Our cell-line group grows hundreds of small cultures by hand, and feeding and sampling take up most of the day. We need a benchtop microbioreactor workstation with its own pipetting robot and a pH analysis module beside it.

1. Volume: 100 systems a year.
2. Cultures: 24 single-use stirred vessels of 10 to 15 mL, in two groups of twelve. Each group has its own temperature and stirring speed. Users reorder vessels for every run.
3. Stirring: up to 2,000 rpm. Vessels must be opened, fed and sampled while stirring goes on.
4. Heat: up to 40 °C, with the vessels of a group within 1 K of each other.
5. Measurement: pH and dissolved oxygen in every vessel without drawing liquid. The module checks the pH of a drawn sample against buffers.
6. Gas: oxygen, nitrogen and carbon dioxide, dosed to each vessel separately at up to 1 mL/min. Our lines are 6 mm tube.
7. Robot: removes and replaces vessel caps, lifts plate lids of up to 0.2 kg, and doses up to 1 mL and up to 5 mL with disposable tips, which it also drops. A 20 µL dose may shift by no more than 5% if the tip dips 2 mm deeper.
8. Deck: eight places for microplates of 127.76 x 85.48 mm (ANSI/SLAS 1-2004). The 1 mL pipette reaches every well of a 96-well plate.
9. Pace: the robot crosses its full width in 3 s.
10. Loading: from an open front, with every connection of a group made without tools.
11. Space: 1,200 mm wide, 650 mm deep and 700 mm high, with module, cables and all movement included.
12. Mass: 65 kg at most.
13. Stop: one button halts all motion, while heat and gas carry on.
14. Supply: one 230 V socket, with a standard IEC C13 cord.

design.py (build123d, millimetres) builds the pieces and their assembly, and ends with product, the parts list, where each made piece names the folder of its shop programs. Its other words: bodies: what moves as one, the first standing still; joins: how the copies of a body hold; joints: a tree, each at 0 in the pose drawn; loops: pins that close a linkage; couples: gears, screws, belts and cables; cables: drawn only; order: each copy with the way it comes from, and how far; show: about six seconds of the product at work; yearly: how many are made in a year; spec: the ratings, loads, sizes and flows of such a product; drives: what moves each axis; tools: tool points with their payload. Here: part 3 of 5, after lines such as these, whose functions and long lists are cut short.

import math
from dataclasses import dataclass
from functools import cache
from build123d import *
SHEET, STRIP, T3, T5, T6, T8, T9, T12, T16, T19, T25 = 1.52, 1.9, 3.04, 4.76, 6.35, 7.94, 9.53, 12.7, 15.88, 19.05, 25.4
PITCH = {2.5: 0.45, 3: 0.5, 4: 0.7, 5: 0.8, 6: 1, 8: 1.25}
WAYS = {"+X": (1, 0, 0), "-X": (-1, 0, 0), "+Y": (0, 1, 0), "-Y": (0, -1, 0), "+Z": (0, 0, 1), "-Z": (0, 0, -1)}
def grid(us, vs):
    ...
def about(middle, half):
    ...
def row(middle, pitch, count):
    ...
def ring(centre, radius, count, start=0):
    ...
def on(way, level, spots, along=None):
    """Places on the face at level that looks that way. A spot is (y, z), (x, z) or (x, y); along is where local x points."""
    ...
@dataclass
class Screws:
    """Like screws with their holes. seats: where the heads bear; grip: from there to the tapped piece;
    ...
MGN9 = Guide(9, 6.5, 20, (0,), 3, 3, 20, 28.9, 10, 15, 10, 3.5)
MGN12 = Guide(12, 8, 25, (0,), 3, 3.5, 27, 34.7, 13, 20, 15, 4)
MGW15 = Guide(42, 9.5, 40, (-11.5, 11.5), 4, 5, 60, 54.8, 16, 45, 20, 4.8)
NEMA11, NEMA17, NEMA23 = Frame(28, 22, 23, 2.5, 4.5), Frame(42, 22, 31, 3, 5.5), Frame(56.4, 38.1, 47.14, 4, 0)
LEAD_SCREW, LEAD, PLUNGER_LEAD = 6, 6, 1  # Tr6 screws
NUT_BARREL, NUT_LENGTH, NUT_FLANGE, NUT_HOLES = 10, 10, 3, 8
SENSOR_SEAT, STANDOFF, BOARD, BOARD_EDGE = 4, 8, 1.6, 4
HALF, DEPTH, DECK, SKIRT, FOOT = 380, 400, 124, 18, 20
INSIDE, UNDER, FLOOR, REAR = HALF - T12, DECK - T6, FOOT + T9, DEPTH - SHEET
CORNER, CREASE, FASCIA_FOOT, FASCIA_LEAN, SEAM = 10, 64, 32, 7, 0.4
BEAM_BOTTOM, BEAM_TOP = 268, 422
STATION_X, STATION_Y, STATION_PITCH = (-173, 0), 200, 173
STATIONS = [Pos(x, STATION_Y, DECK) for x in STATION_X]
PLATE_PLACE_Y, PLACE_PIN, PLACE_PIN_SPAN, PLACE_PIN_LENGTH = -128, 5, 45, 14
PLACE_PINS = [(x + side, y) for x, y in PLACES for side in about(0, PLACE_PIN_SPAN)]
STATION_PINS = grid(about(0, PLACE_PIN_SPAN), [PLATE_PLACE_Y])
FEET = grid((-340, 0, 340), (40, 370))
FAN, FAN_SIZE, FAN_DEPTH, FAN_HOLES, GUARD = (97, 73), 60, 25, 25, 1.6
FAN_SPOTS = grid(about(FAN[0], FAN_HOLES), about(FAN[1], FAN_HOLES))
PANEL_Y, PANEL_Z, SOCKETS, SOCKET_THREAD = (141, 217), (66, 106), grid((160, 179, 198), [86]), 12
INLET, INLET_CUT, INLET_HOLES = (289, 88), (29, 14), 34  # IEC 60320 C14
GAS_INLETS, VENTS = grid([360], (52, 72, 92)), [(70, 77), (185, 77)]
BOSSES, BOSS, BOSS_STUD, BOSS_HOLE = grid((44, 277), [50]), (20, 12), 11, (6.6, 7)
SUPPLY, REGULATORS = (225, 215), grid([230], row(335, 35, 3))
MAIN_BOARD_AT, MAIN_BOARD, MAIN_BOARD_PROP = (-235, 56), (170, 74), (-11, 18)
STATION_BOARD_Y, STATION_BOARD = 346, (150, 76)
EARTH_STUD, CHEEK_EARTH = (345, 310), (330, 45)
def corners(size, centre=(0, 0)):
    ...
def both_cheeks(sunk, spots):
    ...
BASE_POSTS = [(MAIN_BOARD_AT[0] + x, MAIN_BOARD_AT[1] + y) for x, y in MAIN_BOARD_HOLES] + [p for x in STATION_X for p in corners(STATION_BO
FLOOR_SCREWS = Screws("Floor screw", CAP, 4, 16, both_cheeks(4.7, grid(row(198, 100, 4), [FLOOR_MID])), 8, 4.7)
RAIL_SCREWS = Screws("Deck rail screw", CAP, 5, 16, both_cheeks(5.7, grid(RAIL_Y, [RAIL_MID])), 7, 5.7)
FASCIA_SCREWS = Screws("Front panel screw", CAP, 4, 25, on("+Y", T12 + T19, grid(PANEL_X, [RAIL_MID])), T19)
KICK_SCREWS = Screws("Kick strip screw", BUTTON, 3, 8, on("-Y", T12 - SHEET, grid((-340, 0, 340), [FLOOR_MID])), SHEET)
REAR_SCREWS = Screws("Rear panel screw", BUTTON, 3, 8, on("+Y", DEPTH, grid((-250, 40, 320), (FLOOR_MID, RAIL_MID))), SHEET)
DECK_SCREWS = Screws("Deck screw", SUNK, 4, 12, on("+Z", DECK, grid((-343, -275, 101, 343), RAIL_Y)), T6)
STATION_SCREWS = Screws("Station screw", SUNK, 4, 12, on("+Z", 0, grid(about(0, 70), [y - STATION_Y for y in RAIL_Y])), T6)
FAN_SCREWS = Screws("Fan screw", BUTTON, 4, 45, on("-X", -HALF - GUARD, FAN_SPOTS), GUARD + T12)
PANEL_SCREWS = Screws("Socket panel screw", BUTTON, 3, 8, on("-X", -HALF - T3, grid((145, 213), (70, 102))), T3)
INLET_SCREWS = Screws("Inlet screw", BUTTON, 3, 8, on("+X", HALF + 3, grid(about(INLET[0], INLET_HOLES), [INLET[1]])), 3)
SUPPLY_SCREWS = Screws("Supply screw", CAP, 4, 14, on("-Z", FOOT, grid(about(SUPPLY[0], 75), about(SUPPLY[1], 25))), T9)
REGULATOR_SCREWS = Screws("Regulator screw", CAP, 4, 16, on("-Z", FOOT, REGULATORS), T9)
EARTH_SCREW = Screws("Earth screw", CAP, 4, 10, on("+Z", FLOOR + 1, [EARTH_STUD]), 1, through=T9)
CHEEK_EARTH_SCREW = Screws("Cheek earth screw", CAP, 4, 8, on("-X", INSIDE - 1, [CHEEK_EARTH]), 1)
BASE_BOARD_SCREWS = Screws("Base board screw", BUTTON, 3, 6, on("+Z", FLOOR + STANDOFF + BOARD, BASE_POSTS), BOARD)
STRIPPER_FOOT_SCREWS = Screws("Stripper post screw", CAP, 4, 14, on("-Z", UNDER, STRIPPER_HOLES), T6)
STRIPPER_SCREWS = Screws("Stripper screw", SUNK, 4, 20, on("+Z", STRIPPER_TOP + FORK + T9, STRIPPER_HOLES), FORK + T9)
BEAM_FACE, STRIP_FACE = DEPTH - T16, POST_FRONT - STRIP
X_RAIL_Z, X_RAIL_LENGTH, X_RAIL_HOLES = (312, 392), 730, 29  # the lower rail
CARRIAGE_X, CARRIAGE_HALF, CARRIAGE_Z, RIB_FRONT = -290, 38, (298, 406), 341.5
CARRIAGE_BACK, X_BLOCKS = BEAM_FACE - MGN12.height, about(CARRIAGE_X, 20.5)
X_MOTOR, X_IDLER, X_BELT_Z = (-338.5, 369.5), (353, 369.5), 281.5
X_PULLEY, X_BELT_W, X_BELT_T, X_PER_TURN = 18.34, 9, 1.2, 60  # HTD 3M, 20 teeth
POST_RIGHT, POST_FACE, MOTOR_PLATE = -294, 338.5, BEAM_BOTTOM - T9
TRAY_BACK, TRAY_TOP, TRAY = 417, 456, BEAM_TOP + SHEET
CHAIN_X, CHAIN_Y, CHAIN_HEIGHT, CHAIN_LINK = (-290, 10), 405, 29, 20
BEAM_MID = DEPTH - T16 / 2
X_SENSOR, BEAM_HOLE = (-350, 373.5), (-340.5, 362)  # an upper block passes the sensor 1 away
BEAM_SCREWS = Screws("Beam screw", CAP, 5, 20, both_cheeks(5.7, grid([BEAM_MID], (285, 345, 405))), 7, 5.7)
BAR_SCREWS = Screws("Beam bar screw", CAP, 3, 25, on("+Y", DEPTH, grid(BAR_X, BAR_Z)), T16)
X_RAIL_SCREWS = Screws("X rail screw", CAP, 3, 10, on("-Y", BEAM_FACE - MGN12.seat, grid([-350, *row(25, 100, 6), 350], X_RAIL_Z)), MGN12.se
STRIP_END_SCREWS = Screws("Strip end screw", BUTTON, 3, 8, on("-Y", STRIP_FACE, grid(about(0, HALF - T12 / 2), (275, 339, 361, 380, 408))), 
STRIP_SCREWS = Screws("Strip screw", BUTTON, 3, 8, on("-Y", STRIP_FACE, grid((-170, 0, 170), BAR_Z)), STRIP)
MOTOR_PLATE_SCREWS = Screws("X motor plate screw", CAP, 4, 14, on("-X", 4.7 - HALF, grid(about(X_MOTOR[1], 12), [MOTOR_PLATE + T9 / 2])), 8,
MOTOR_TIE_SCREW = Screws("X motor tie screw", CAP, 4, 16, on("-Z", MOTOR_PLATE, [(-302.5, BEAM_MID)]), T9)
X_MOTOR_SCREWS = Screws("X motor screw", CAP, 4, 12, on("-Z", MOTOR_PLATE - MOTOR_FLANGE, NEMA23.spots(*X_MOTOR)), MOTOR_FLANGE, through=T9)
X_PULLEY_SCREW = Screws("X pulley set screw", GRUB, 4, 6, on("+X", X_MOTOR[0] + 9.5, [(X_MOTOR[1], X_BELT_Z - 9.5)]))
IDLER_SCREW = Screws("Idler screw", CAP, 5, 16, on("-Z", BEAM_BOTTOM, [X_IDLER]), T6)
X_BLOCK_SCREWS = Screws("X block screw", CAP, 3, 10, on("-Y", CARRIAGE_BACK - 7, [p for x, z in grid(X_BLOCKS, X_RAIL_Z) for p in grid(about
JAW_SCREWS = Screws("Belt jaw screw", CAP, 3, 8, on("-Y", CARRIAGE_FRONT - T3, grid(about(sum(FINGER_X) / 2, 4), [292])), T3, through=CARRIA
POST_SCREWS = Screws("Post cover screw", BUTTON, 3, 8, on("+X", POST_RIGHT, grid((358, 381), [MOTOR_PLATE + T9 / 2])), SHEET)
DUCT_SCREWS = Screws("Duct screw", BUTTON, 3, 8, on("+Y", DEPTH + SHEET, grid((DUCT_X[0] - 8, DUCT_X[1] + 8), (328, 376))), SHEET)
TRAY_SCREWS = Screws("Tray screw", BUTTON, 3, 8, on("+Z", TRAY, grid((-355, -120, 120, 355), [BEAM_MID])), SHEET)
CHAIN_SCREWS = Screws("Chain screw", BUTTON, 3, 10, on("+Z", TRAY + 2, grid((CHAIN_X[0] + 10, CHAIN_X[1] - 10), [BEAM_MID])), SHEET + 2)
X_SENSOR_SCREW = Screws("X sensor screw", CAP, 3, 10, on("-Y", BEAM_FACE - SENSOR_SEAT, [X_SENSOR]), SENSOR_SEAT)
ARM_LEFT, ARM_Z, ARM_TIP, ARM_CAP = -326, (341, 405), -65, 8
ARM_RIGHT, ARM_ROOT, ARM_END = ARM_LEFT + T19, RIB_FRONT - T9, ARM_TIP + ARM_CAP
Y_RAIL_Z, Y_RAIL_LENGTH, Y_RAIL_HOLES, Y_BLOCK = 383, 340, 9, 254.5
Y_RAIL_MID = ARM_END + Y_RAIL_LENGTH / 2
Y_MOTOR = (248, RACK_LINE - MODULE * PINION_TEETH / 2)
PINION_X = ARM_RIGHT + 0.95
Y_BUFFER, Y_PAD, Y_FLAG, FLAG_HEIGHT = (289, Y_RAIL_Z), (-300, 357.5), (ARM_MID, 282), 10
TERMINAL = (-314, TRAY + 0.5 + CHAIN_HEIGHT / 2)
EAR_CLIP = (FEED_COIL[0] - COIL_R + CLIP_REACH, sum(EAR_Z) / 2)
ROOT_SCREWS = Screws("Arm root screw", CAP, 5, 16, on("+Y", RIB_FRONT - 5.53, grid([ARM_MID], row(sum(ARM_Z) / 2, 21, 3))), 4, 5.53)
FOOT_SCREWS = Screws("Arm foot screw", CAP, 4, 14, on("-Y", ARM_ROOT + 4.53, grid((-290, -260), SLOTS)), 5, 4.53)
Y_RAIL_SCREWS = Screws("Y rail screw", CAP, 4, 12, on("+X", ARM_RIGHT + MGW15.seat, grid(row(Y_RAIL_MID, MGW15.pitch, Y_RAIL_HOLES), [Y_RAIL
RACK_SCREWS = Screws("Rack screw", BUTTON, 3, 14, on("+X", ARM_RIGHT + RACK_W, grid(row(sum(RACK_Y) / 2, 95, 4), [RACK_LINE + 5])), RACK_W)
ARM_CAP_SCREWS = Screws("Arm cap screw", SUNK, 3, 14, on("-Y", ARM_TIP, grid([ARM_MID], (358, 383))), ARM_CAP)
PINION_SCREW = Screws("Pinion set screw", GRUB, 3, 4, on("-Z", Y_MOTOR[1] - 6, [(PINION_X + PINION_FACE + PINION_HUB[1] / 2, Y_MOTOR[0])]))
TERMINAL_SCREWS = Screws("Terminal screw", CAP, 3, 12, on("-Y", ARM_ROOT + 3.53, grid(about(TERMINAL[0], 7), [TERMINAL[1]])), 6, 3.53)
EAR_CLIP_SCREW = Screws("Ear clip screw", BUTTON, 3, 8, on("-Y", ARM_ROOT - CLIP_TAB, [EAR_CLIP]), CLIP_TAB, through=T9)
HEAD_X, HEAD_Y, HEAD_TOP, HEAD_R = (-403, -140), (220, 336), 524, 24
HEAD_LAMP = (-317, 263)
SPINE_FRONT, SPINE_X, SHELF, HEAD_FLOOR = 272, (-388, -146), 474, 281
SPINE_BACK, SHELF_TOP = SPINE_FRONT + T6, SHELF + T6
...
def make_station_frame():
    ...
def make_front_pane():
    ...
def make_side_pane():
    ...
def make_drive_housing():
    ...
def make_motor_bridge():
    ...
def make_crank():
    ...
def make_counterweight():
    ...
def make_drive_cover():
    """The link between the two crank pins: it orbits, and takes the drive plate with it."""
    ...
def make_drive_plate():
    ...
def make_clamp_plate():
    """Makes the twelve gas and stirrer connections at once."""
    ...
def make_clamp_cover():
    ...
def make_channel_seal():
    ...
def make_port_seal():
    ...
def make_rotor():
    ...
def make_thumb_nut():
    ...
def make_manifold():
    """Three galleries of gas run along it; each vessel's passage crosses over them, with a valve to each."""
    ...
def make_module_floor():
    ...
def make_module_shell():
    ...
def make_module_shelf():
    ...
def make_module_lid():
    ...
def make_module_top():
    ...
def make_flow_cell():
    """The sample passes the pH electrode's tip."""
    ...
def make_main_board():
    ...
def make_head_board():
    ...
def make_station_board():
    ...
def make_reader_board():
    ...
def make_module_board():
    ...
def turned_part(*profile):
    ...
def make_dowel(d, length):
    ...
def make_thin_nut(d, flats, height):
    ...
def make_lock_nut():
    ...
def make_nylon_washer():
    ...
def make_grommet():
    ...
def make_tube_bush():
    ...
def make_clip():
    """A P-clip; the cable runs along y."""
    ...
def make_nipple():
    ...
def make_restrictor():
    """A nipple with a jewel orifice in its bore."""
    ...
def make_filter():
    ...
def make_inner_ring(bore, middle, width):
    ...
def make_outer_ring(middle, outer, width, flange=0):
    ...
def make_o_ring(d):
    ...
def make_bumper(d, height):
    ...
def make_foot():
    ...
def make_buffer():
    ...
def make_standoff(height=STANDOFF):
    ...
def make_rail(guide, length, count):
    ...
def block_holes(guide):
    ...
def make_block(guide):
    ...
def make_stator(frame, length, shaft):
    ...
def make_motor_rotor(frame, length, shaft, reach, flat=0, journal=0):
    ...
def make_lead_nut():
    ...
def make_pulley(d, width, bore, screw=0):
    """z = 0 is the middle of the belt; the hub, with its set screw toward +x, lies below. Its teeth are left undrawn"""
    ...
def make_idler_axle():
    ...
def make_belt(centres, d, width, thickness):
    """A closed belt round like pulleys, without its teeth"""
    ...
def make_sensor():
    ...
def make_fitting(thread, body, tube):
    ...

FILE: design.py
def make_suction_cup():
    return turned_part((1, -4), (2.5, -4), (2.5, 0), (4.5, 0), (4.5, 6), (12, 11), (12, 12), (10.5, 12), (1, 7.5))


def make_pipette_tip():
    return turned_part((3.16, TIP_RIM), (4.3, TIP_RIM), (4.3, 12), (3.7, 13), (3.5, 22), (2.95, 25), (2.45, 78), (0.6, 100), (0.3, 100), (2.1, 78), (2.6, 25), (2.86, 22), (2.86, 21.4))


def make_vacuum_pump():
    with BuildPart() as part:
        pad("Z", (0, 3), rect((-20, 20), about(0, 25), 2))
        pad("Z", (3, 30), rect((-20, 20), about(0, 16), 4))
        pad("Y", (16, 24), discs(4, grid((-12, -4), [20])))
        cut("Z", (0, 3), discs(3.4, grid([6], about(0, 21))))
    return part.part


def make_fan():  # frame and rotor as one piece
    half = about(0, FAN_SIZE / 2)
    with BuildPart() as part:
        pad("Z", (0, FAN_DEPTH), rect(half, half, 4))
        cut("Z", (0, FAN_DEPTH), discs(FAN_SIZE - 3, [(0, 0)]))
        pad("Z", (2, 23), discs(26, [(0, 0)]))
        with Locations((0, 0, 12)), PolarLocations(20, 7):
            Box(18.5, 16, 1.2, rotation=(35, 0, 0))
        cut("Z", (0, FAN_DEPTH), discs(4.3, grid(about(0, FAN_HOLES), about(0, FAN_HOLES))))
    return part.part


def make_fan_guard():
    eyes = grid(about(0, FAN_HOLES), about(0, FAN_HOLES))
    with BuildPart() as part:
        for d in (57, 44, 31, 18):
            pad("Z", (0, GUARD), discs(d, [(0, 0)]))
            cut("Z", (0, GUARD), discs(d - 2 * GUARD, [(0, 0)]))
        for angle in (45, 135):
            pad("Z", (0, GUARD), slots(70, GUARD, [(0, 0)], angle))
        pad("Z", (0, GUARD), discs(8, eyes))
        cut("Z", (0, GUARD), discs(4.5, eyes))
    return part.part


def make_inlet():
    w, h = INLET_CUT
    with BuildPart() as part:
        pad("Z", (0, 3), rect(about(0, w + 10), about(0, h + 2), 5))
        pad("Z", (-42, 0), rect(about(0, w - 0.4), about(0, h - 0.4), 3))
        pad("Z", (3, 6), rect((-25, -13), about(0, 9), 1))
        cut("Z", (-14, 3), rect((1, 25), about(0, 8.2), 3))
        cut("Z", (0, 3), discs(3.4, grid(about(0, INLET_HOLES), [0])))
    return part.part


def make_mains_plug():
    with BuildPart() as part:
        pad("Z", (-14, 4), rect((1, 25), about(0, 8.2), 3))
        pad("Z", (4, 36), rect((-1, 27), about(0, 10.5), 5))
        pad("Z", (36, 52), discs(11, [(13, 0)]))
    return part.part


def make_socket():
    return turned_part((0, -14), (5, -14), (5, -6), (6, -6), (6, 0), (8, 0), (8, 3), (6, 3), (6, 12), (0, 12))


def make_socket_plug():
    return turned_part((6, 4), (7.5, 4), (7.5, 16), (6.5, 16), (6.5, 32), (4, 40), (0, 40), (0, 12.6), (6, 12.6))


def make_supply():
    with BuildPart() as part:
        pad("Z", (0, 50), rect(about(0, 107.5), about(0, 57.5), 1))
        cut("Z", (22, 50), rect((93, 107.5), about(0, 50)))
        cut("Z", (48, 50), discs(56, [(-45, 0)]))
        cut("Z", (0, 6), discs(4, grid(about(0, 75), about(0, 25))))
    return part.part


def make_regulator():
    with BuildPart() as part:
        pad("Z", (0, 30), rect(about(0, 14), about(0, 14), 3))
        spun([(0, 30), (11, 30), (11, 48), (9, 50), (9, 62), (0, 62)])
        pad("Y", about(0, 22), discs(11, [(0, 15)]))
        cut("Z", (0, 8), discs(4, [(0, 0)]))
    return part.part


def make_earth_lug():
    with BuildPart() as part:
        pad("Z", (0, 1), discs(9, [(0, 0)]))
        pad("Z", (0, 1), rect((-12, 0), about(0, 2)))
        pad("X", (-16, -8), discs(4, [(0, 2)]))
        cut("Z", (0, 1), discs(4.3, [(0, 0)]))
    return part.part


def make_chain():
    """The run of the cable chain that stays on the tray; in the moving run only the cables are drawn"""
    top, links = TRAY + CHAIN_HEIGHT, round((CHAIN_X[1] - CHAIN_X[0]) / CHAIN_LINK)
    with BuildPart() as part:
        pad("X", CHAIN_X, rect(about(CHAIN_Y, 7), (TRAY, top), 1))
        cut("X", CHAIN_X, rect(about(CHAIN_Y, 5), (TRAY + 1.5, top - 1.5)))
        for x in row(sum(CHAIN_X) / 2, CHAIN_LINK, links - 1):
            cut("Y", about(CHAIN_Y, 7), rect(about(x, 3), (TRAY + 2, top - 2)))
        for seat in CHAIN_SCREWS.seats:
            pad("Z", (TRAY, TRAY + 2), rect(about(seat.position.X, 6), (BEAM_MID - 5, CHAIN_Y - 6)))
        clear_for(CHAIN_SCREWS)
    return part.part


def make_terminal():
    with BuildPart() as part:
        pad("Z", (0, 10), rect(about(0, 14), about(0, CHAIN_HEIGHT / 2 - 0.5), 1))
        cut("Z", (0, 7), discs(3, grid(about(0, 7), [0])))
    return part.part


def make_flat_stator():
    with BuildPart() as part:
        spun([(0, -26), (21, -26), (21, 0), (8, 0), (8, 1.5), (3.03, 1.5), (3.03, -6), (17, -6), (17, -22), (0, -22)])
        cut("Z", (-5, 0), discs(3, ring((0, 0), 12, 3, 90)))
    return part.part


def make_flat_rotor():
    return turned_part((0, -21.95), (16.7, -21.95), (16.7, -6.05), (3, -6.05), (3, 19), (2.5, 19.5), (0, 19.5))


def make_valve_bank():
    with BuildPart() as part:
        pad("Z", (0, 4), rect(about(0, MANIFOLD_HALF), (-7.5, 4)))
        for x in row(0, 9, 12):
            pad("Z", (4, 24), rect(about(x, 4), (-7, 3.5)))
        cut("Z", (0, 4), discs(3.4, grid(about(0, 58), [0])))
    return part.part


def make_heater():
    """A pad of 20 W lies on each end of the vessel block, so both rows are warmed alike. The cold strip between them, on the block's back,
    carries their leads, the sensor and the cut-out."""
    (w, h), (half, levels) = BLOCK_HALF, HEATER_PAD
    with BuildPart() as part:
        pad("Z", HEATER_STRIP, folded([(-w, 0), (-w, h), (w, h), (w, 0)], 3, HEATER))
        for side in (-1, 1):
            pad("X", sorted((side * w, side * (w + HEATER))), rect(about(0, half), levels, 2))
    return part.part


def make_sparge_tube():
    top = LID - 5
    return turned_part((0.4, 0), (SPARGE / 2, 0), (SPARGE / 2, top - 1), (SPARGE_HEAD / 2, top - 1), (SPARGE_HEAD / 2, top), (0.4, top))


def make_knob():
    return turned_part((0, -10), (2, -10), (2, 0), (4, 0), (4, 2), (8, 2), (8, 6.5), (7, 7.5), (0, 7.5))


def make_lamp():
    return turned_part((0, -14), (4, -14), (4, 0), (4.8, 0), (4.8, 1.2), (2.6, 1.6), (1.6, 3.4), (0, 3.8))


def make_bulkhead():
    return turned_part((0.8, -12), (4, -12), (4, 0), (5, 0), (5, 2), (3, 2), (3, 9), (0.8, 9))


def make_gland():
    with BuildPart() as part:
        spun([(2.6, -8), (6, -8), (6, 5.5), (8.3, 5.5), (8.3, 17), (6, 22), (2.6, 22)])
        pad("Z", (0, 3.5), hexagon(15))
        cut("Z", (0, 3.5), discs(5.2, [(0, 0)]))
    return part.part


def make_stop_body():
    return turned_part((0, -30), (7, -30), (7, -10), (8, -10), (8, 0), (14, 0), (14, 2), (6, 4), (0, 4))


def make_stop_knob():
    return turned_part((0, 4), (5, 4), (5, 9), (8.5, 9), (8.5, 13), (6, 15), (0, 15.5))


def make_syringe_pump():
    wide, face = about(SYRINGE_X, SYRINGE_HALF), -BOX_HALF[1]
    with BuildPart() as part:
        pad("Y", (face + SHEET, 18), rect(wide, (BOX_FLOOR, BOX_FLOOR + 127)))
        pad("Y", (face, face + SHEET), rect(wide, (SKIRT, BOX_SEAM - SEAM)))
        cut("Y", (face, face + 20), rect(about(SYRINGE_X, 5.03), (30, 72)))
        cut("Z", (BOX_FLOOR, BOX_FLOOR + 7), discs(4, grid([SYRINGE_X], (-70, 0))))
    return part.part


def make_syringe_valve():
    with BuildPart() as part:
        pad("Y", (SYRINGE_Y - 12, -BOX_HALF[1]), discs(38, [(SYRINGE_X, VALVE_Z)]))
        fillet(part.edges().sort_by(Axis.Y)[0], 4)
        pad("X", about(SYRINGE_X, 26), discs(8, [(SYRINGE_Y, VALVE_Z)]))
        pad("Z", (VALVE_Z - 22, VALVE_Z + 26), discs(8, [(SYRINGE_X, SYRINGE_Y)]))
    return part.part


def make_syringe():
    with BuildPart() as part:
        pad("Z", (72, VALVE_Z - 22), discs(14, [(SYRINGE_X, SYRINGE_Y)]))
        cut("Z", (72, VALVE_Z - 25), discs(6.56, [(SYRINGE_X, SYRINGE_Y)]))
    return part.part


def make_syringe_plunger():
    with BuildPart() as part:
        pad("Z", (61, 71), rect(about(SYRINGE_X, 5), (SYRINGE_Y - 6, 19.9 - BOX_HALF[1]), 1))
        pad("Z", (71, VALVE_Z - 26), discs(6.5, [(SYRINGE_X, SYRINGE_Y)]))
    return part.part


def make_electrode():
    return turned_part((0, -16), (3, -16), (3, -8), (4, -8), (4, 0), (6, 0), (6, 45), (4, 55), (0, 55))


def make_bottle():
    r = BOTTLE / 2
    return turned_part((0, 0), (r, 0), (r, 42), (13, 50), (13, 62), (1.3, 62), (1.3, 61), (12, 61), (12, 49.5), (r - 1, 41.5), (r - 1, 1), (0, 1))


# ================================================================ assembly
def placed(piece, places, frames=(Location(),)):
    return [place * piece for place in within(frames, places)]


TURNED = [Location(), Rot(0, 0, 180)]
BOX = [MODULE_AT]
X_BLOCK_SEATS = on("-Y", BEAM_FACE, grid(X_BLOCKS, X_RAIL_Z))
X_MOTOR_SEAT, Y_MOTOR_SEAT = on("+Z", MOTOR_PLATE, [X_MOTOR]), on("-X", SADDLE_LEFT + T9, [Y_MOTOR], "-Z")
Z_MOTOR_SEATS, PLUNGER_MOTOR_SEAT = on("-Z", SHELF_TOP, HEAD_MOTORS[:4]), on("-Z", SHELF_TOP, HEAD_MOTORS[4:])
READER_X_SEAT, READER_Y_SEAT = on("+X", READER_MOTOR_X, [READER_SCREW]), on("-Y", READER_WALL[1], [(READER[0], READER_AXIS_Z)])
NOSES = [on("-Z", z, [(x, TOOL_Y)]) for x, z in zip(TOOL_X, SHAFT_ENDS)]
SHAFT_SEATS = [Pos(x, TOOL_Y, z) for x, z in zip(TOOL_X, SHAFT_ENDS)]
SHAFT_TOPS = [seat * Pos(0, 0, length) for seat, length in zip(SHAFT_SEATS, SHAFT_LENGTHS)]
CRANK_SEATS = on("+Z", 0, CRANKS)
CRANK_BEARINGS = [seat for at in CRANKS for seat in on("+Z", LID - 4, [at]) + on("-Z", FRAME_UNDER + 4, [at])]
LINK_BEARINGS = within([ORBIT], on("+Z", DRIVE_TOP - T6, CRANKS))
GALLERY_ENDS = [on(way, MANIFOLD_MID + side * MANIFOLD_HALF, grid(GALLERY_Y, [GALLERY_Z])) for way, side in (("-X", -1), ("+X", 1))]
BOX_FRONT, BOX_INSIDE = -BOX_HALF[1], SHEET - BOX_HALF[1]

if __name__ == "__main__":
    assembly = Compound(children=[
        make_floor(),  # Floor-1
        *placed(make_foot(), on("-Z", FOOT, FEET)),  # Foot
        make_left_cheek(),  # Left cheek-1
        make_right_cheek(),  # Right cheek-1
        make_front_rail(),  # Front rail-1
        make_rear_rail(),  # Rear rail-1
        make_front_panel(),  # Front panel-1
        make_kick_strip(),  # Kick strip-1
        make_rear_panel(),  # Rear panel-1
        make_left_deck(),  # Left deck-1
        make_right_deck(),  # Right deck-1
        *placed(make_dowel(PLACE_PIN, PLACE_PIN_LENGTH), on("+Z", UNDER, PLACE_PINS) + within(STATIONS, on("+Z", -T6, STATION_PINS))),  # Place pin
        *placed(make_lifting_boss(), both_cheeks(0, BOSSES)),  # Lifting boss
        *placed(make_fan(), on("+X", -INSIDE, [FAN])),  # Fan
        *placed(make_lock_nut(), on("+X", FAN_DEPTH - INSIDE, FAN_SPOTS)),  # Fan nut
        *placed(make_fan_guard(), on("-X", -HALF, [FAN])),  # Fan guard
        make_socket_panel(),  # Socket panel-1
        *placed(make_socket(), on("-X", -HALF - T3, SOCKETS)),  # Socket
        *placed(make_socket_plug(), on("-X", -HALF - T3, SOCKETS)),  # Cable plug
        *placed(make_inlet(), on("+X", HALF, [INLET])),  # Mains inlet
        *placed(make_mains_plug(), on("+X", HALF, [INLET])),  # Mains plug
        *placed(make_fitting(8, 11, 6), on("+X", HALF, GAS_INLETS) + on("-X", INSIDE, GAS_INLETS)),  # Gas inlet
        *placed(make_supply(), on("+Z", FLOOR, [SUPPLY])),  # Supply
        *placed(make_regulator(), on("+Z", FLOOR, REGULATORS, "+Y")),  # Regulator
        *placed(make_earth_lug(), on("+Z", FLOOR, [EARTH_STUD]) + on("-X", INSIDE, [CHEEK_EARTH])),  # Earth lug
        *placed(make_standoff(), on("+Z", FLOOR, BASE_POSTS)),  # Base standoff
        *placed(make_main_board(), on("+Z", FLOOR + STANDOFF, [MAIN_BOARD_AT])),  # Main board
        *placed(make_station_board(), on("+Z", FLOOR + STANDOFF, grid(STATION_X, [STATION_BOARD_Y]))),  # Station board
        make_stripper_post(),  # Stripper post-1
        make_stripper_fork(),  # Stripper fork-1
        make_stripper_plate(),  # Stripper plate-1
        *FLOOR_SCREWS.fitted(),  # Floor screw
        *RAIL_SCREWS.fitted(),  # Deck rail screw
        *FASCIA_SCREWS.fitted(),  # Front panel screw
        *KICK_SCREWS.fitted(),  # Kick strip screw
        *REAR_SCREWS.fitted(),  # Rear panel screw
        *DECK_SCREWS.fitted(),  # Deck screw
        *FAN_SCREWS.fitted(),  # Fan screw
        *PANEL_SCREWS.fitted(),  # Socket panel screw
        *INLET_SCREWS.fitted(),  # Inlet screw
        *SUPPLY_SCREWS.fitted(),  # Supply screw
        *REGULATOR_SCREWS.fitted(),  # Regulator screw
        *EARTH_SCREW.fitted(),  # Earth screw
        *CHEEK_EARTH_SCREW.fitted(),  # Cheek earth screw
        *BASE_BOARD_SCREWS.fitted(),  # Base board screw
        *STRIPPER_FOOT_SCREWS.fitted(),  # Stripper post screw
        *STRIPPER_SCREWS.fitted(),  # Stripper screw

        make_beam_plate(),  # Beam plate-1
        make_top_bar(),  # Top bar-1
        make_bottom_bar(),  # Bottom bar-1
        make_lower_strip(),  # Lower strip-1
        make_middle_strip(),  # Middle strip-1
        make_upper_strip(),  # Upper strip-1
        make_x_motor_plate(),  # X motor plate-1
        make_post_cover(),  # Post cover-1
        make_cable_duct(),  # Cable duct-1
        make_cable_tray(),  # Cable tray-1
        make_chain(),  # Cable chain-1
        *placed(make_rail(MGN12, X_RAIL_LENGTH, X_RAIL_HOLES), on("-Y", BEAM_FACE, grid([0], X_RAIL_Z))),  # X rail
        *placed(make_block(MGN12), X_BLOCK_SEATS),  # X block
        *placed(make_stator(NEMA23, 76, 8), X_MOTOR_SEAT),  # X motor
        *placed(make_motor_rotor(NEMA23, 76, 8, 24, flat=15), X_MOTOR_SEAT),  # X rotor
        *placed(make_pulley(X_PULLEY, X_BELT_W, 8, 4), on("+Z", X_BELT_Z, [X_MOTOR])),  # X pulley
        *placed(make_idler_axle(), on("+Z", X_BELT_Z, [X_IDLER])),  # Idler axle
        *placed(make_pulley(X_PULLEY, X_BELT_W, 8), on("+Z", X_BELT_Z, [X_IDLER])),  # Idler pulley
        Pos(0, 0, X_BELT_Z) * make_belt([X_MOTOR, X_IDLER], X_PULLEY, X_BELT_W, X_BELT_T),  # X belt-1
        make_x_carriage(),  # X carriage-1
        make_belt_jaw(),  # Belt jaw-1
        *placed(make_bumper(10, 3), both_cheeks(T12, [(365, 352)])),  # X bumper
        *placed(make_sensor(), on("-Y", BEAM_FACE, [X_SENSOR], "-X")),  # X home sensor
        *BEAM_SCREWS.fitted(),  # Beam screw
        *BAR_SCREWS.fitted(),  # Beam bar screw
        *X_RAIL_SCREWS.fitted(),  # X rail screw
        *STRIP_END_SCREWS.fitted(),  # Strip end screw
        *STRIP_SCREWS.fitted(),  # Strip screw
        *MOTOR_PLATE_SCREWS.fitted(),  # X motor plate screw
        *MOTOR_TIE_SCREW.fitted(),  # X motor tie screw
        *X_MOTOR_SCREWS.fitted(),  # X motor screw
        *X_PULLEY_SCREW.fitted(),  # X pulley set screw
        *IDLER_SCREW.fitted(),  # Idler screw
        *X_BLOCK_SCREWS.fitted(),  # X block screw
        *JAW_SCREWS.fitted(),  # Belt jaw screw
        *POST_SCREWS.fitted(),  # Post cover screw
        *DUCT_SCREWS.fitted(),  # Duct screw
        *TRAY_SCREWS.fitted(),  # Tray screw
        *CHAIN_SCREWS.fitted(),  # Chain screw
        *X_SENSOR_SCREW.fitted(),  # X sensor screw

        make_arm(),  # Arm-1
        make_arm_foot(),  # Arm foot-1
        make_arm_cap(),  # Arm cap-1
        make_rack(),  # Rack-1
        *placed(make_rail(MGW15, Y_RAIL_LENGTH, Y_RAIL_HOLES), on("+X", ARM_RIGHT, [(Y_RAIL_MID, Y_RAIL_Z)])),  # Y rail
        *placed(make_block(MGW15), on("+X", ARM_RIGHT, [(Y_BLOCK, Y_RAIL_Z)])),  # Y block
        *placed(make_buffer(), on("+X", ARM_RIGHT, [Y_BUFFER])),  # Y buffer
        *placed(make_bumper(6, 2), on("-Y", ARM_END, [Y_PAD])),  # Y bumper
        *placed(make_standoff(FLAG_HEIGHT), on("+Z", ARM_Z[1], [Y_FLAG])),  # Y home flag
        *placed(make_terminal(), on("+Y", RIB_FRONT, [TERMINAL])),  # Chain terminal
        *ROOT_SCREWS.fitted(),  # Arm root screw
        *FOOT_SCREWS.fitted(),  # Arm foot screw
        *Y_RAIL_SCREWS.fitted(),  # Y rail screw
        *RACK_SCREWS.fitted(),  # Rack screw
        *ARM_CAP_SCREWS.fitted(),  # Arm cap screw
        *TERMINAL_SCREWS.fitted(),  # Terminal screw
        *EAR_CLIP_SCREW.fitted(),  # Ear clip screw

        make_saddle(),  # Saddle-1
        make_spine(),  # Spine-1
        make_shelf(),  # Shelf-1
        *placed(make_tube_bush(), on("-Z", SHELF, grid(TOOL_X, [TOOL_Y]))),  # Tube bush
        make_head_floor(),  # Head floor-1
        make_left_cover(),  # Left cover-1
        make_right_cover(),  # Right cover-1

        *placed(make_stator(NEMA17, 56, 5), Y_MOTOR_SEAT),  # Y motor
        *placed(make_motor_rotor(NEMA17, 56, 5, 24, flat=16), Y_MOTOR_SEAT),  # Y rotor
        *placed(make_pinion(), on("+X", PINION_X, [Y_MOTOR], "+Z")),  # Pinion
        *placed(make_rail(MGN9, Z_RAIL_LENGTH, Z_RAIL_HOLES), on("+Y", SPINE_BACK, [(0, Z_RAIL_MID)], "+Z"), TOOLS),  # Z rail
        *placed(make_block(MGN9), on("+Y", SPINE_BACK, [(0, Z_BLOCK)], "+Z"), TOOLS),  # Z block
        *placed(make_stator(NEMA11, 43, LEAD_SCREW), Z_MOTOR_SEATS),  # Z motor
        *placed(make_motor_rotor(NEMA11, 43, LEAD_SCREW, Z_SCREW_LENGTH), Z_MOTOR_SEATS),  # Z lead screw
        *placed(make_lead_nut(), on("-Z", SLIDER_ARM[0], [(0, SCREW_Y)]), TOOLS),  # Z nut
        *placed(make_z_slider(), TOOLS),  # Z slider
        *placed(make_long_shaft(), SHAFT_SEATS[:1] + SHAFT_SEATS[2:]),  # Long shaft
        *placed(make_short_shaft(), SHAFT_SEATS[1:2]),  # Short shaft
        *placed(make_fitting(6, 9.5, 4), SHAFT_TOPS),  # Shaft fitting
        *placed(make_small_mandrel(), NOSES[0]),  # Small mandrel
        *placed(make_pipette_tip(), NOSES[0]),  # Pipette tip
        *placed(make_large_mandrel(), NOSES[1]),  # Large mandrel
        *placed(make_decapper(), NOSES[2]),  # Decapper
        TOOLS[3] * make_cup_bar(),  # Cup bar-1
        *placed(make_suction_cup(), on("-Z", CUP_BAR_Z[0], grid(CUP_X, [TOOL_Y])), TOOLS[3:]),  # Suction cup
        *placed(make_rail(MGN9, YOKE_RAIL_LENGTH, 4), on("+Y", SPINE_BACK, [(YOKE_RAIL_X, YOKE_RAIL_MID)], "+Z")),  # Yoke rail
        *placed(make_block(MGN9), on("+Y", SPINE_BACK, [(YOKE_RAIL_X, YOKE_BLOCK)], "+Z")),  # Yoke block
        *placed(make_stator(NEMA11, 43, LEAD_SCREW), PLUNGER_MOTOR_SEAT),  # Plunger motor
        *placed(make_motor_rotor(NEMA11, 43, LEAD_SCREW, 62), PLUNGER_MOTOR_SEAT),  # Plunger lead screw
        *placed(make_lead_nut(), on("-Z", YOKE_ARM[0], [(YOKE_SCREW_X, SCREW_Y)], "+Y")),  # Plunger nut
        make_yoke(),  # Yoke-1
        make_pump_block(),  # Pump block-1
        Pos(PISTONS[0][1], SCREW_Y, YOKE_ARM[1]) * make_large_piston(),  # Large piston-1
        Pos(PISTONS[1][1], SCREW_Y, YOKE_ARM[1]) * make_small_piston(),  # Small piston-1
        Pos(PISTONS[0][1], SCREW_Y, SHELF_TOP + GROOVE_W / 2) * make_o_ring(PISTONS[0][0]),  # Large O-ring-1
        Pos(PISTONS[1][1], SCREW_Y, SHELF_TOP + GROOVE_W / 2) * make_o_ring(PISTONS[1][0]),  # Small O-ring-1
        *placed(make_fitting(6, 9.5, 4), [Pos(x, SCREW_Y, SHELF_TOP + PUMP_HEIGHT) for _, x in PISTONS]),  # Pump fitting
        *placed(make_sensor(), on("+Y", SPINE_BACK, HEAD_SENSORS[:5], "+Z") + on("+Y", SPINE_BACK, HEAD_SENSORS[5:])),  # Head home sensor
        *placed(make_grommet(), on("+Y", SPINE_BACK, SENSOR_HOLES)),  # Grommet
        *placed(make_standoff(), on("+Y", SPINE_BACK, [YOKE_STOP])),  # Yoke stop
        *placed(make_clip(), on("-Y", SPINE_FRONT, [FEED_CLIP]) + on("+Y", SPINE_BACK, [COIL_CLIP], "+Z") + on("-Y", ARM_ROOT, [EAR_CLIP], "-X")),  # Feed clip
        *placed(make_vacuum_pump(), on("-Y", SPINE_FRONT, [VACUUM_PUMP])),  # Vacuum pump
        *placed(make_standoff(), on("-Y", SPINE_FRONT, corners(HEAD_BOARD, HEAD_BOARD_AT))),  # Head standoff
        *placed(make_head_board(), on("-Y", SPINE_FRONT - STANDOFF, [HEAD_BOARD_AT])),  # Head board
        *placed(make_lamp(), on("-Y", HEAD_Y[0], [HEAD_LAMP])),  # Head lamp
        *placed(make_thin_nut(LAMP_THREAD, 13, 4), on("+Y", HEAD_Y[0] + SHEET, [HEAD_LAMP])),  # Head lamp nut
        *Y_BLOCK_SCREWS.fitted(),  # Y block screw
        *Y_MOTOR_SCREWS.fitted(),  # Y motor screw
        *PINION_SCREW.fitted(),  # Pinion set screw
        *SADDLE_SCREWS.fitted(),  # Saddle screw
        *SHELF_SCREWS.fitted(),  # Shelf screw
        *HEAD_FLOOR_SCREWS.fitted(),  # Head floor screw
        *Z_RAIL_SCREWS.fitted(TOOLS),  # Z rail screw
        *Z_BLOCK_SCREWS.fitted(TOOLS),  # Z block screw
        *Z_NUT_SCREWS.fitted(TOOLS),  # Z nut screw
        *SHAFT_SCREW.fitted(TOOLS),  # Z shaft set screw
        *HEAD_MOTOR_SCREWS.fitted(),  # Head motor screw
        *YOKE_RAIL_SCREWS.fitted(),  # Yoke rail screw
        *YOKE_SCREWS.fitted(),  # Yoke screw
        *YOKE_NUT_SCREWS.fitted(),  # Yoke nut screw
        *PISTON_SCREWS.fitted(),  # Piston screw
        *PUMP_SCREWS.fitted(),  # Pump block screw
        *HEAD_SENSOR_SCREWS.fitted(),  # Head sensor screw
        *VACUUM_SCREWS.fitted(),  # Vacuum pump screw
        *FEED_CLIP_SCREW.fitted(),  # Feed clip screw
        *HEAD_BOARD_SCREWS.fitted(),  # Head board screw
        *CUP_BAR_SCREW.fitted(TOOLS[3:]),  # Cup bar set screw
        *CUP_BAR_PLUG.fitted(TOOLS[3:]),  # Cup bar plug
        *COVER_SCREWS.fitted(),  # Head cover screw

        *placed(make_rail(MGN12, READER_RAIL_LENGTH, READER_RAIL_HOLES), on("+Z", FLOOR, [(READER_RAIL_MID, STATION_Y)])),  # Reader X rail
        *placed(make_block(MGN12), on("+Z", FLOOR, [READER])),  # Reader X block
        make_reader_motor_bracket(),  # Reader motor bracket-1
        make_reader_end_bracket(),  # Reader end bracket-1
        *placed(make_stator(NEMA17, 34, LEAD_SCREW), READER_X_SEAT),  # Reader X motor
        *placed(make_motor_rotor(NEMA17, 34, LEAD_SCREW, READER_END_X - READER_MOTOR_X - 1, journal=5), READER_X_SEAT),  # Reader X lead screw
        *placed(make_inner_ring(4, 5.6, 4), on("+X", READER_END_X, [READER_SCREW])),  # End bearing inner ring
        *placed(make_outer_ring(5.6, 9, 4), on("+X", READER_END_X, [READER_SCREW])),  # End bearing outer ring
        *placed(make_lead_nut(), on("-X", READER[0] - NUT_LENGTH / 2, [READER_SCREW])),  # Reader X nut
        make_reader_carriage(),  # Reader carriage-1
        *placed(make_rail(MGN9, READER_CROSS_LENGTH, 5), on("+Z", READER_PLATE[1], [(READER[0], READER_CROSS_MID)], "+Y")),  # Reader Y rail
        *placed(make_block(MGN9), on("+Z", READER_PLATE[1], [(READER[0], READER_BLOCK)], "+Y")),  # Reader Y block
        *placed(make_stator(NEMA11, 43, LEAD_SCREW), READER_Y_SEAT),  # Reader Y motor
        *placed(make_motor_rotor(NEMA11, 43, LEAD_SCREW, 95), READER_Y_SEAT),  # Reader Y lead screw
        *placed(make_lead_nut(), on("+Y", STATION_Y + NUT_LENGTH / 2, [(READER[0], READER_AXIS_Z)])),  # Reader Y nut
        make_reader_slider(),  # Reader slider-1
        *placed(make_reader_board(), on("+Z", READER_TOP, [READER])),  # Reader board
        make_reader_hood(),  # Reader hood-1
        *placed(make_filter(), on("-Z", READER_TOP + BOARD + HOOD_ROOM, [(READER[0], STATION_Y + DETECTOR_Y)])),  # Glow filter
        *placed(make_clip(), on("+Z", NUT_POST_TOP, READER_CLIPS[:1]) + on("+Z", FLOOR, READER_CLIPS[1:])),  # Reader clip
        *placed(make_sensor(), on("+Z", FLOOR, READER_SENSORS[:1]) + on("+Z", READER_PLATE[1], READER_SENSORS[1:], "-Y")),  # Reader home sensor
        *READER_RAIL_SCREWS.fitted(),  # Reader rail screw
        *BRACKET_SCREWS.fitted(),  # Reader bracket screw
        *READER_X_MOTOR_SCREWS.fitted(),  # Reader X motor screw
        *READER_BLOCK_SCREWS.fitted(),  # Reader carriage screw
        *READER_CROSS_SCREWS.fitted(),  # Reader cross rail screw
        *READER_X_NUT_SCREWS.fitted(),  # Reader X nut screw
        *READER_Y_MOTOR_SCREWS.fitted(),  # Reader Y motor screw
        *READER_SLIDER_SCREWS.fitted(),  # Reader slider screw
        *READER_Y_NUT_SCREWS.fitted(),  # Reader Y nut screw
        *HOOD_SCREWS.fitted(),  # Hood screw
        *CARRIAGE_CLIP_SCREW.fitted(),  # Carriage clip screw
        *FLOOR_CLIP_SCREW.fitted(),  # Floor clip screw
        *READER_X_SENSOR_SCREW.fitted(),  # Reader X sensor screw
        *READER_Y_SENSOR_SCREW.fitted(),  # Reader Y sensor screw

        *placed(make_station_plate(), STATIONS),  # Station plate
        *placed(make_vessel_block(), STATIONS),  # Vessel block
        *placed(make_nylon_washer(), on("+Z", 0, BLOCK_FEET), STATIONS),  # Block washer
        *placed(make_heater(), STATIONS),  # Heater
        *placed(make_frame_post(), on("+Z", 0, POSTS), STATIONS),  # Frame post
        *placed(make_station_frame(), STATIONS),  # Station frame
        *placed(make_nipple(), on("-Z", FRAME_UNDER, GAS_PORTS), STATIONS),  # Port nipple
        *placed(make_front_pane(), STATIONS),  # Front pane
        *placed(make_knob(), PANE_KNOBS, STATIONS),  # Pane knob
        *placed(make_side_pane(), [Pos(-2 * FRAME_HALF - SIDE_PANE, 0, 0), Location()], STATIONS),  # Side pane
        *placed(make_drive_housing(), STATIONS),  # Drive housing
        *placed(make_motor_bridge(), STATIONS),  # Motor bridge
        *placed(make_flat_stator(), on("+Z", MOTOR_BRIDGE - SHEET, [STIR_MOTOR]), STATIONS),  # Stirrer motor
        *placed(make_flat_rotor(), on("+Z", MOTOR_BRIDGE - SHEET, [STIR_MOTOR]), STATIONS),  # Stirrer motor rotor
        *placed(make_pulley(STIR_PULLEY, STIR_BELT_W, 6, 3), on("-Z", STIR_BELT_Z, CRANKS + [STIR_MOTOR], "-Y"), STATIONS),  # Stirrer pulley
        *placed(make_belt(CRANKS + [STIR_MOTOR], STIR_PULLEY, STIR_BELT_W, 0.9), [Pos(0, 0, STIR_BELT_Z)], STATIONS),  # Stirrer belt
        *placed(make_crank(), CRANK_SEATS, STATIONS),  # Crank
        *placed(make_counterweight(), CRANK_SEATS, STATIONS),  # Counterweight
        *placed(make_inner_ring(6, 8.2, 5), CRANK_BEARINGS, STATIONS),  # Crank bearing inner ring
        *placed(make_outer_ring(8.2, 13, 5, flange=15), CRANK_BEARINGS, STATIONS),  # Crank bearing outer ring
        *placed(make_inner_ring(4, 5.6, 4), LINK_BEARINGS, STATIONS),  # Link bearing inner ring
        *placed(make_outer_ring(5.6, 9, 4), LINK_BEARINGS, STATIONS),  # Link bearing outer ring
        *placed(make_drive_cover(), [ORBIT], STATIONS),  # Drive cover
        *placed(make_drive_plate(), [ORBIT], STATIONS),  # Drive plate
        *placed(make_dowel(PIN, PIN_LENGTH), within([ORBIT], on("-Z", DRIVE_TOP + T5, STIRRERS)), STATIONS),  # Drive pin
        *placed(make_clamp_plate(), STATIONS),  # Clamp plate
        *placed(make_clamp_cover(), STATIONS),  # Clamp cover
        *placed(make_channel_seal(), TURNED, STATIONS),  # Channel seal
        *placed(make_port_seal(), TURNED, STATIONS),  # Port seal
        *placed(make_rotor(), on("+Z", 0, STIRRERS), STATIONS),  # Rotor
        *placed(make_thumb_nut(), on("+Z", CLAMP_TOP + SHEET, CLAMP_STUDS), STATIONS),  # Clamp nut
        *placed(make_thumb_nut(), within([ORBIT], on("+Z", DRIVE_TOP + T5, TONGUE_STUDS)), STATIONS),  # Drive nut
        *placed(make_manifold(), STATIONS),  # Manifold
        *placed(make_restrictor(), on("-Y", MANIFOLD_Y[0], grid(VALVE_X, [OUTLET_Z])), STATIONS),  # Outlet nipple
        *placed(make_valve_bank(), on("-Z", MANIFOLD_BOTTOM, grid([MANIFOLD_MID], [y - 5 for y in GALLERY_Y])), STATIONS),  # Valve bank
        *placed(make_fitting(8, 11, 6), within(STATIONS, GALLERY_ENDS[1]) + within(STATIONS[1:], GALLERY_ENDS[0])),  # Gallery fitting
        *GALLERY_PLUGS.fitted(STATIONS[:1]),  # Gallery plug
        *STATION_SCREWS.fitted(STATIONS),  # Station screw
        *POST_TIE_SCREWS.fitted(STATIONS),  # Frame screw
        *BLOCK_SCREWS.fitted(STATIONS),  # Vessel block screw
        *MANIFOLD_SCREWS.fitted(STATIONS),  # Manifold screw
        *VALVE_SCREWS.fitted(STATIONS),  # Valve screw
        *BRIDGE_SCREWS.fitted(STATIONS),  # Motor bridge screw
        *STIR_MOTOR_SCREWS.fitted(STATIONS),  # Stirrer motor screw
        *STIR_PULLEY_SCREWS.fitted(STATIONS),  # Stirrer pulley set screw
        *WEIGHT_SCREWS.fitted(STATIONS),  # Counterweight set screw
        *SIDE_PANE_SCREWS.fitted(STATIONS),  # Side pane screw
        *HOUSING_SCREWS.fitted(STATIONS),  # Housing screw
        *CLAMP_COVER_SCREWS.fitted(STATIONS),  # Clamp cover screw
        *FRAME_STUDS.fitted(STATIONS),  # Clamp stud
        *DRIVE_STUDS.fitted(within(STATIONS, [ORBIT])),  # Drive stud

        *placed(make_vessel_body(), VESSELS, STATIONS),  # Vessel body
        *placed(make_vessel_top(), VESSELS, STATIONS),  # Vessel top
        *placed(make_stirrer(), VESSELS, STATIONS),  # Stirrer
        *placed(make_sparge_tube(), within(VESSELS, [Pos(0, GAS_Y, 5)]), STATIONS),  # Sparge tube
        *placed(make_vessel_cap(), within(VESSELS, [Pos(0, PORT_Y, LID + PORT_HEIGHT)]), STATIONS),  # Vessel cap

        MODULE_AT * make_module_floor(),  # Module floor-1
        *placed(make_foot(), on("-Z", FOOT, BOX_FEET), BOX),  # Module foot
        MODULE_AT * make_module_shell(),  # Module shell-1
        MODULE_AT * make_module_shelf(),  # Module shelf-1
        MODULE_AT * make_module_lid(),  # Module lid-1
        MODULE_AT * make_module_top(),  # Module top-1
        MODULE_AT * make_syringe_pump(),  # Syringe pump-1
        MODULE_AT * make_syringe_valve(),  # Syringe valve-1
        MODULE_AT * make_syringe(),  # Syringe-1
        MODULE_AT * make_syringe_plunger(),  # Syringe plunger-1
        MODULE_AT * make_flow_cell(),  # Flow cell-1
        *placed(make_electrode(), on("+Z", BOX_FLOOR + CELL[2], [CELL_AT]), BOX),  # pH electrode
        *placed(make_fitting(6, 9.5, 2), [on(way, y, [(CELL_AT[0], BOX_FLOOR + CELL[2] - 17)])[0] for way, y in zip(("-Y", "+Y"), about(CELL_AT[1], CELL[1] / 2))], BOX),  # Cell fitting
        *placed(make_bottle(), on("+Z", BOX_SHELF + T12 - 8, BOTTLES), BOX),  # Buffer bottle
        *placed(make_standoff(), on("+Z", BOX_FLOOR, corners(BOX_BOARD, BOX_BOARD_AT)), BOX),  # Module standoff
        *placed(make_module_board(), on("+Z", BOX_FLOOR + STANDOFF, [BOX_BOARD_AT]), BOX),  # Module board
        *placed(make_lamp(), on("-Y", BOX_FRONT, GREEN_LAMPS), BOX),  # Green lamp
        *placed(make_lamp(), on("-Y", BOX_FRONT, [RED_LAMP]), BOX),  # Red lamp
        *placed(make_bulkhead(), on("-Y", BOX_FRONT, LIQUID_PORTS), BOX),  # Liquid port
        *placed(make_thin_nut(LAMP_THREAD, 13, 4), on("+Y", BOX_INSIDE, [*GREEN_LAMPS, RED_LAMP, *LIQUID_PORTS]), BOX),  # Panel nut
        *placed(make_stop_body(), on("-Y", BOX_FRONT, [STOP_BUTTON]), BOX),  # Stop switch
        *placed(make_stop_knob(), on("-Y", BOX_FRONT, [STOP_BUTTON]), BOX),  # Stop button
        *placed(make_thin_nut(STOP_THREAD, 19, 4), on("+Y", BOX_INSIDE, [STOP_BUTTON]), BOX),  # Stop switch nut
        *placed(make_gland(), on("+Y", BOX_HALF[1], GLANDS), BOX),  # Gland
        *placed(make_thin_nut(12, 18, 6), on("-Y", -BOX_INSIDE, GLANDS), BOX),  # Gland nut
        *SHELL_SCREWS.fitted(BOX),  # Module shell screw
        *SYRINGE_SCREWS.fitted(BOX),  # Syringe pump screw
        *CELL_SCREWS.fitted(BOX),  # Flow cell screw
        *BOX_BOARD_SCREWS.fitted(BOX),  # Module board screw
    ])

# ================================================================ product
def of(name, count=1, k=0):
    """The names of the k-th set of count copies of a piece, or of a set of screws."""
    name, count = (name.name, len(name.seats)) if isinstance(name, Screws) else (name, count)
    return [f"{name}-{k * count + n + 1}" for n in range(count)]


def one(*names, k=0):
    return [copy for name in names for copy in of(name, 1, k)]


def put(copies, way=None, travel=None, **more):
    return {"put": copies, **({"from": WAYS[way], "travel": travel} if way else {}), **more}


def drive(*sets, k=0, only=None, **more):
    """Steps for sets of screws, one for each way they go in."""
    steps = []
    for s in sets:
        seats = [(name, tuple(round(v) for v in seat.z_axis.direction)) for name, seat in zip(of(s, k=k), s.seats)]
        seats = [seats[n] for n in only] if only else seats
        for way in sorted({w for _, w in seats}):
            steps.append({"put": [name for name, w in seats if w == way], "from": way, "travel": s.length + s.sunk + 3, **more})
    return steps


def aside(name, steps, way=None, travel=None, **more):
    """A group that is built on the bench, and its way in."""
    return [{"group": name, "steps": steps}, put(["@" + name], way, travel, **more)]


def made(material, finish, *names):
    return {name: {"folder": name.lower().replace(" ", "_").replace("-", "_"), "material": material, "finish": finish} for name in names}


def bought(name, finish, material, grams, *threads):
    return {"bought": name, "finish": finish, "material": material, "grams": grams, **({"threads": [t for some in threads for t in some]} if threads else {})}


def thread(male, d, z0, z1, spots=((0, 0),), pitch=None):
    return [{"male": male, "d": d, "pitch": pitch or PITCH[d], "from": [x, y, z0], "to": [x, y, z1]} for x, y in spots]


def cross_thread(d, r, bore, z):
    return [{"male": False, "d": d, "pitch": PITCH[d], "from": [r, 0, z], "to": [bore / 2, 0, z]}]


def guide_set(axis, size, guide, length, rail_grams, block_grams):
    name = f"{size} profile rail {length} long with block"
    return {f"{axis} rail": bought(name, "stainless steel", "stainless steel 420", rail_grams),
            f"{axis} block": bought(name, "stainless steel", "stainless steel 420", block_grams, thread(False, guide.screw, guide.height, guide.height - guide.thread, block_holes(guide)))}


def stepper(name, frame, grams):
    return bought(name, "black paint", "steel", grams, *[thread(False, frame.screw, 0, -frame.thread, frame.spots())] * bool(frame.thread))


def screw_drive(axis, name, frame, grams, screw_grams):
    return {f"{axis} motor": stepper(name, frame, grams), f"{axis} lead screw": bought(name, "stainless steel", "stainless steel 303", screw_grams),
            f"{axis} nut": bought(name, "black plastic", "acetal (POM)", 2)}


def at(frame, x, y, z):
    return tuple((frame * Pos(x, y, z)).position)


def slide(name, carrier, moves, point, way, span):
    return {"name": name, "type": "slide", "on": carrier, "moves": moves, "at": point, "axis": WAYS[way], "range": span}


def hinge(name, carrier, point, way):
    return {"name": name, "type": "hinge", "on": carrier, "moves": name, "at": point, "axis": WAYS[way]}


PLATE, BENT, STAINLESS = "aluminium 6061-T6", "aluminium 5052-H32", "stainless steel 303"
WHITE, BLACK, BARE, GREY = "#ecebe6 paint", "#1e1e20 anodised", "aluminium", "#8f877c anodised"
X_MOTOR_NAME = "NEMA 23 closed-loop stepper 1.0 N m with encoder and driver, 24 V 3 A"
Y_MOTOR_NAME = "NEMA 17 closed-loop stepper 0.4 N m with encoder and driver, 24 V 1.5 A"
STIR_MOTOR_NAME = "flat brushless motor 42 mm, 24 V 30 W 0.055 N m, with Hall encoder and driver"
PUMP_NAME, STOP_NAME, IDLER_NAME = "syringe pump with stepper motor 24 V 10 W, encoder, rotary valve and 1 mL syringe", "stop button 16 mm, 24 V 3 A, normally closed", "idler pulley HTD 3M 20 teeth with ball bearings"
FITTING_6, FITTING_4 = (bought(f"push-in fitting M{d} for {tube} mm tube", "black plastic", "brass", 6, thread(True, d, 0, -5)) for d, tube in ((8, 6), (6, 4)))
STANDOFF_PART = bought("hex standoff M3 x 8, male-female", "brass", "brass", 2, thread(True, 3, 0, -5), thread(False, 3, STANDOFF, STANDOFF - 6))
SENSOR_PART = bought("inductive home switch 8 x 25, 24 V 15 mA", "dark grey plastic", "PBT-GF30", 4)
FOOT_PART = bought("levelling foot 28 x 20 with M6 stud", "black rubber", "steel", 22, thread(True, 6, 0, -9.5))
NIPPLE_PART = bought("barbed nipple M3 with sealing ring, for 2 x 1 tube", "nickel", "brass", 0.5, thread(True, 3, 0, -3))
RESTRICTOR_PART = {**NIPPLE_PART, "bought": f"barbed restrictor M3 with {RESTRICTOR[0]} mm jewel orifice, screen and sealing ring, for 2 x 1 tube"}
CLIP_PART = bought("P-clip for 6 mm cable", "black plastic", "PA6", 0.6)
LAMP_THREADS = thread(True, LAMP_THREAD, 0, -14, pitch=0.75)
TOOL_NAMES = ("1 mL pipette", "5 mL pipette", "decapper", "lid lifter")
TOOL_PIECES = (one("Long shaft", "Small mandrel", "Pipette tip"), one("Short shaft", "Large mandrel"), ["Long shaft-2", "Decapper-1"],
               ["Long shaft-3", *one("Cup bar", CUP_BAR_SCREW, CUP_BAR_PLUG), *of("Suction cup", 2)])
BOTH, FOUR, TWELVE = range(2), range(4), range(12)

PIECES = {
    **made(PLATE, WHITE, "Left cheek", "Right cheek", "Front panel", "Beam plate", "Lifting boss", "Stripper plate", "Stripper post"),
    **made(BENT, WHITE, "Kick strip", "Rear panel", "Post cover", "Cable duct", "Left cover", "Right cover", "Module shell", "Module lid", "Module top"),
    **made(PLATE, BLACK, "Left deck", "Right deck", "Station plate", "Top bar", "Bottom bar", "X carriage", "Pump block", "Drive plate", "Cup bar", "Vessel block", "Clamp nut"),
    "Drive nut": {"folder": "clamp_nut", "material": PLATE, "finish": BLACK},
    **made(BENT, BLACK, "Lower strip", "Middle strip", "Upper strip"),
    **made(PLATE, GREY, "Arm", "Arm cap", "Arm foot", "Socket panel", "Station frame"),
    **made(PLATE, BARE, "Floor", "Front rail", "Rear rail", "X motor plate", "Belt jaw", "Saddle", "Spine", "Shelf", "Head floor", "Z slider", "Yoke", "Reader motor bracket",
           "Reader end bracket", "Reader carriage", "Reader slider", "Drive cover", "Clamp plate", "Manifold", "Module floor"),
    **made("stainless steel 304", "stainless steel", "Cable tray", "Drive housing", "Motor bridge", "Clamp cover", "Long shaft", "Short shaft", "Frame post"),
    **made(STAINLESS, "stainless steel", "Rack", "Pinion", "Small mandrel", "Large mandrel", "Decapper", "Large piston", "Small piston", "Crank"),
    **made("brass C360", "brass", "Counterweight"),
    **made("acetal (POM)", "#c9b58c plastic", "Stripper fork", "Rotor"),
    **made("ABS", "black plastic", "Reader hood"),
    **made("acetal (POM)", "white plastic", "Module shelf"),
    **made("acrylic", "clear", "Front pane", "Side pane", "Flow cell"),
    **made("foam", "#d9542b plastic", "Channel seal", "Port seal"),  # closed-cell silicone sponge
    **made("PC", "clear", "Vessel body", "Vessel top"),
    **made("HDPE", "white plastic", "Vessel cap", "Stirrer"),
    **made("FR4", "green", "Main board", "Head board", "Station board", "Reader board", "Module board"),
    **{s.name: {"bought": f"{s.kind} M{s.d}x{s.length}", "finish": "stainless steel", "material": "stainless steel 304"} for s in Screws.every},
    "Place pin": {"bought": f"ISO2338 {PLACE_PIN}x{PLACE_PIN_LENGTH}"}, "Drive pin": {"bought": f"ISO2338 {PIN}x{PIN_LENGTH}"},
    "Large O-ring": {"bought": f"ORING {PISTONS[0][0]}x{CORD}"}, "Small O-ring": {"bought": f"ORING {PISTONS[1][0]}x{CORD}"},
    "Fan nut": {"bought": "ISO10511 M4"}, "Block washer": {"bought": "NYLON M4"},
    "X bumper": {"bought": "FOOT 10x3"}, "Y bumper": {"bought": "FOOT 6x2"},
    "Head lamp nut": {"bought": "ISO4035 M8x0.75"}, "Panel nut": {"bought": "ISO4035 M8x0.75"}, "Gland nut": {"bought": "ISO4035 M12x1.5"},
    "Gland": {"bought": "GLAND M12", "finish": "black plastic"},
    **{f"{where} bearing {which} ring": {"bought": "BEARING 684"} for where in ("End", "Link") for which in ("inner", "outer")},
    "Crank bearing inner ring": bought("flanged ball bearing F686-2RS", "steel", "bearing steel 100Cr6", 1),
    "Crank bearing outer ring": bought("flanged ball bearing F686-2RS", "steel", "bearing steel 100Cr6", 2),
    **guide_set("X", "MGN12C", MGN12, X_RAIL_LENGTH, 475, 34), **guide_set("Reader X", "MGN12C", MGN12, READER_RAIL_LENGTH, 228, 34),
    **guide_set("Y", "MGW15C", MGW15, Y_RAIL_LENGTH, 970, 143), **guide_set("Z", "MGN9C", MGN9, Z_RAIL_LENGTH, 70, 16),
    **guide_set("Yoke", "MGN9C", MGN9, YOKE_RAIL_LENGTH, 29, 16), **guide_set("Reader Y", "MGN9C", MGN9, READER_CROSS_LENGTH, 36, 16),
    "X motor": stepper(X_MOTOR_NAME, NEMA23, 700), "X rotor": bought(X_MOTOR_NAME, "steel", "steel", 200),
    "Y motor": stepper(Y_MOTOR_NAME, NEMA17, 320), "Y rotor": bought(Y_MOTOR_NAME, "steel", "steel", 80),
    **screw_drive("Z", "NEMA 11 stepper 0.095 N m 0.67 A with lead screw Tr6x6 and nut", NEMA11, 115, 60),
    **screw_drive("Plunger", "NEMA 11 stepper 0.095 N m 0.67 A with lead screw Tr6x1 and nut", NEMA11, 115, 38),
    **screw_drive("Reader X", "NEMA 17 stepper 0.2 N m 0.8 A with lead screw Tr6x6 and nut", NEMA17, 180, 110),
    **screw_drive("Reader Y", "NEMA 11 stepper 0.095 N m 0.67 A with short lead screw Tr6x6 and nut", NEMA11, 115, 43),
    "X pulley": bought("pulley HTD 3M 20 teeth, bore 8", "aluminium", PLATE, 14, cross_thread(4, X_PULLEY / 2 + 2.3, 8, -9.5)),
    "Idler axle": bought(IDLER_NAME, "steel", "steel", 6, thread(False, 5, BEAM_BOTTOM + T6 - X_BELT_Z, 7)), "Idler pulley": bought(IDLER_NAME, "aluminium", PLATE, 9),
    "X belt": bought("toothed belt HTD 3M, 3 mm pitch, 9 wide, 1443 long", "black rubber", "rubber CR", 32),
    "Stirrer pulley": bought("pulley GT2 20 teeth, bore 6", "aluminium", PLATE, 6, cross_thread(3, STIR_PULLEY / 2 + 2.3, 6, -8)),
    "Stirrer belt": bought("toothed belt GT2, 6 wide, 240 long", "black rubber", "rubber CR", 2),
    "Stirrer motor": bought(STIR_MOTOR_NAME, "steel", "steel", 80, thread(False, 3, 0, -5, ring((0, 0), 12, 3, 90))), "Stirrer motor rotor": bought(STIR_MOTOR_NAME, "steel", "steel", 45),
    "Foot": FOOT_PART, "Module foot": FOOT_PART, "Base standoff": STANDOFF_PART, "Head standoff": STANDOFF_PART, "Module standoff": STANDOFF_PART, "Yoke stop": STANDOFF_PART,
    "Y home flag": bought("steel hex standoff M3 x 10, male-female", "zinc steel", "steel", 2, thread(True, 3, 0, -5)),
    "Port nipple": NIPPLE_PART, "Outlet nipple": RESTRICTOR_PART, "Feed clip": CLIP_PART, "Reader clip": CLIP_PART,
    "Tube bush": bought("flanged plastic bush 10 x 12 x 7", "dark grey plastic", "PA6", 0.6),
    "Grommet": bought("rubber grommet for an 8 mm hole", "black rubber", "rubber CR", 0.5),
    "Glow filter": bought("long-pass glass filter 530 nm, 6.9 x 1", "#e08a1e plastic", "glass", 0.1),
    "X home sensor": SENSOR_PART, "Head home sensor": SENSOR_PART, "Reader home sensor": SENSOR_PART,
    "Gas inlet": FITTING_6, "Gallery fitting": FITTING_6, "Shaft fitting": FITTING_4, "Pump fitting": FITTING_4,
    "Cell fitting": bought("fitting M6 with sealing ring, for 2 mm tube", "white plastic", "PP", 1, thread(True, 6, 0, -5)),
    "Fan": bought("fan 60 x 25, 24 V 2 W", "black plastic", "PBT-GF30", 60),
    "Fan guard": bought("wire fan guard 60", "black paint", "steel", 10),
    "Socket": bought("panel socket M12, 8 poles, 24 V 4 A", "nickel", "brass", 14, thread(True, SOCKET_THREAD, 0, -6, pitch=1), thread(True, SOCKET_THREAD, 3, 12, pitch=1)),
    "Cable plug": bought("cable plug M12, 8 poles, keyed", "black plastic", "PA6", 12, thread(False, SOCKET_THREAD, 4, 12.6, pitch=1)),
    "Mains inlet": bought("mains inlet IEC C14 with switch, 4 A fuse and filter, 230 V", "black plastic", "PA6-GF30 V0", 110),
    "Mains plug": bought("mains cord connector IEC C13", "black plastic", "PVC", 30),
    "Supply": bought("enclosed power supply 230 V to 24 V, 400 W", "aluminium", BENT, 950, thread(False, 4, 0, 6, grid(about(0, 75), about(0, 25)))),
    "Regulator": bought("miniature gas regulator 0.2 to 1 bar", "dark grey plastic", PLATE, 95, thread(False, 4, 0, 8)),
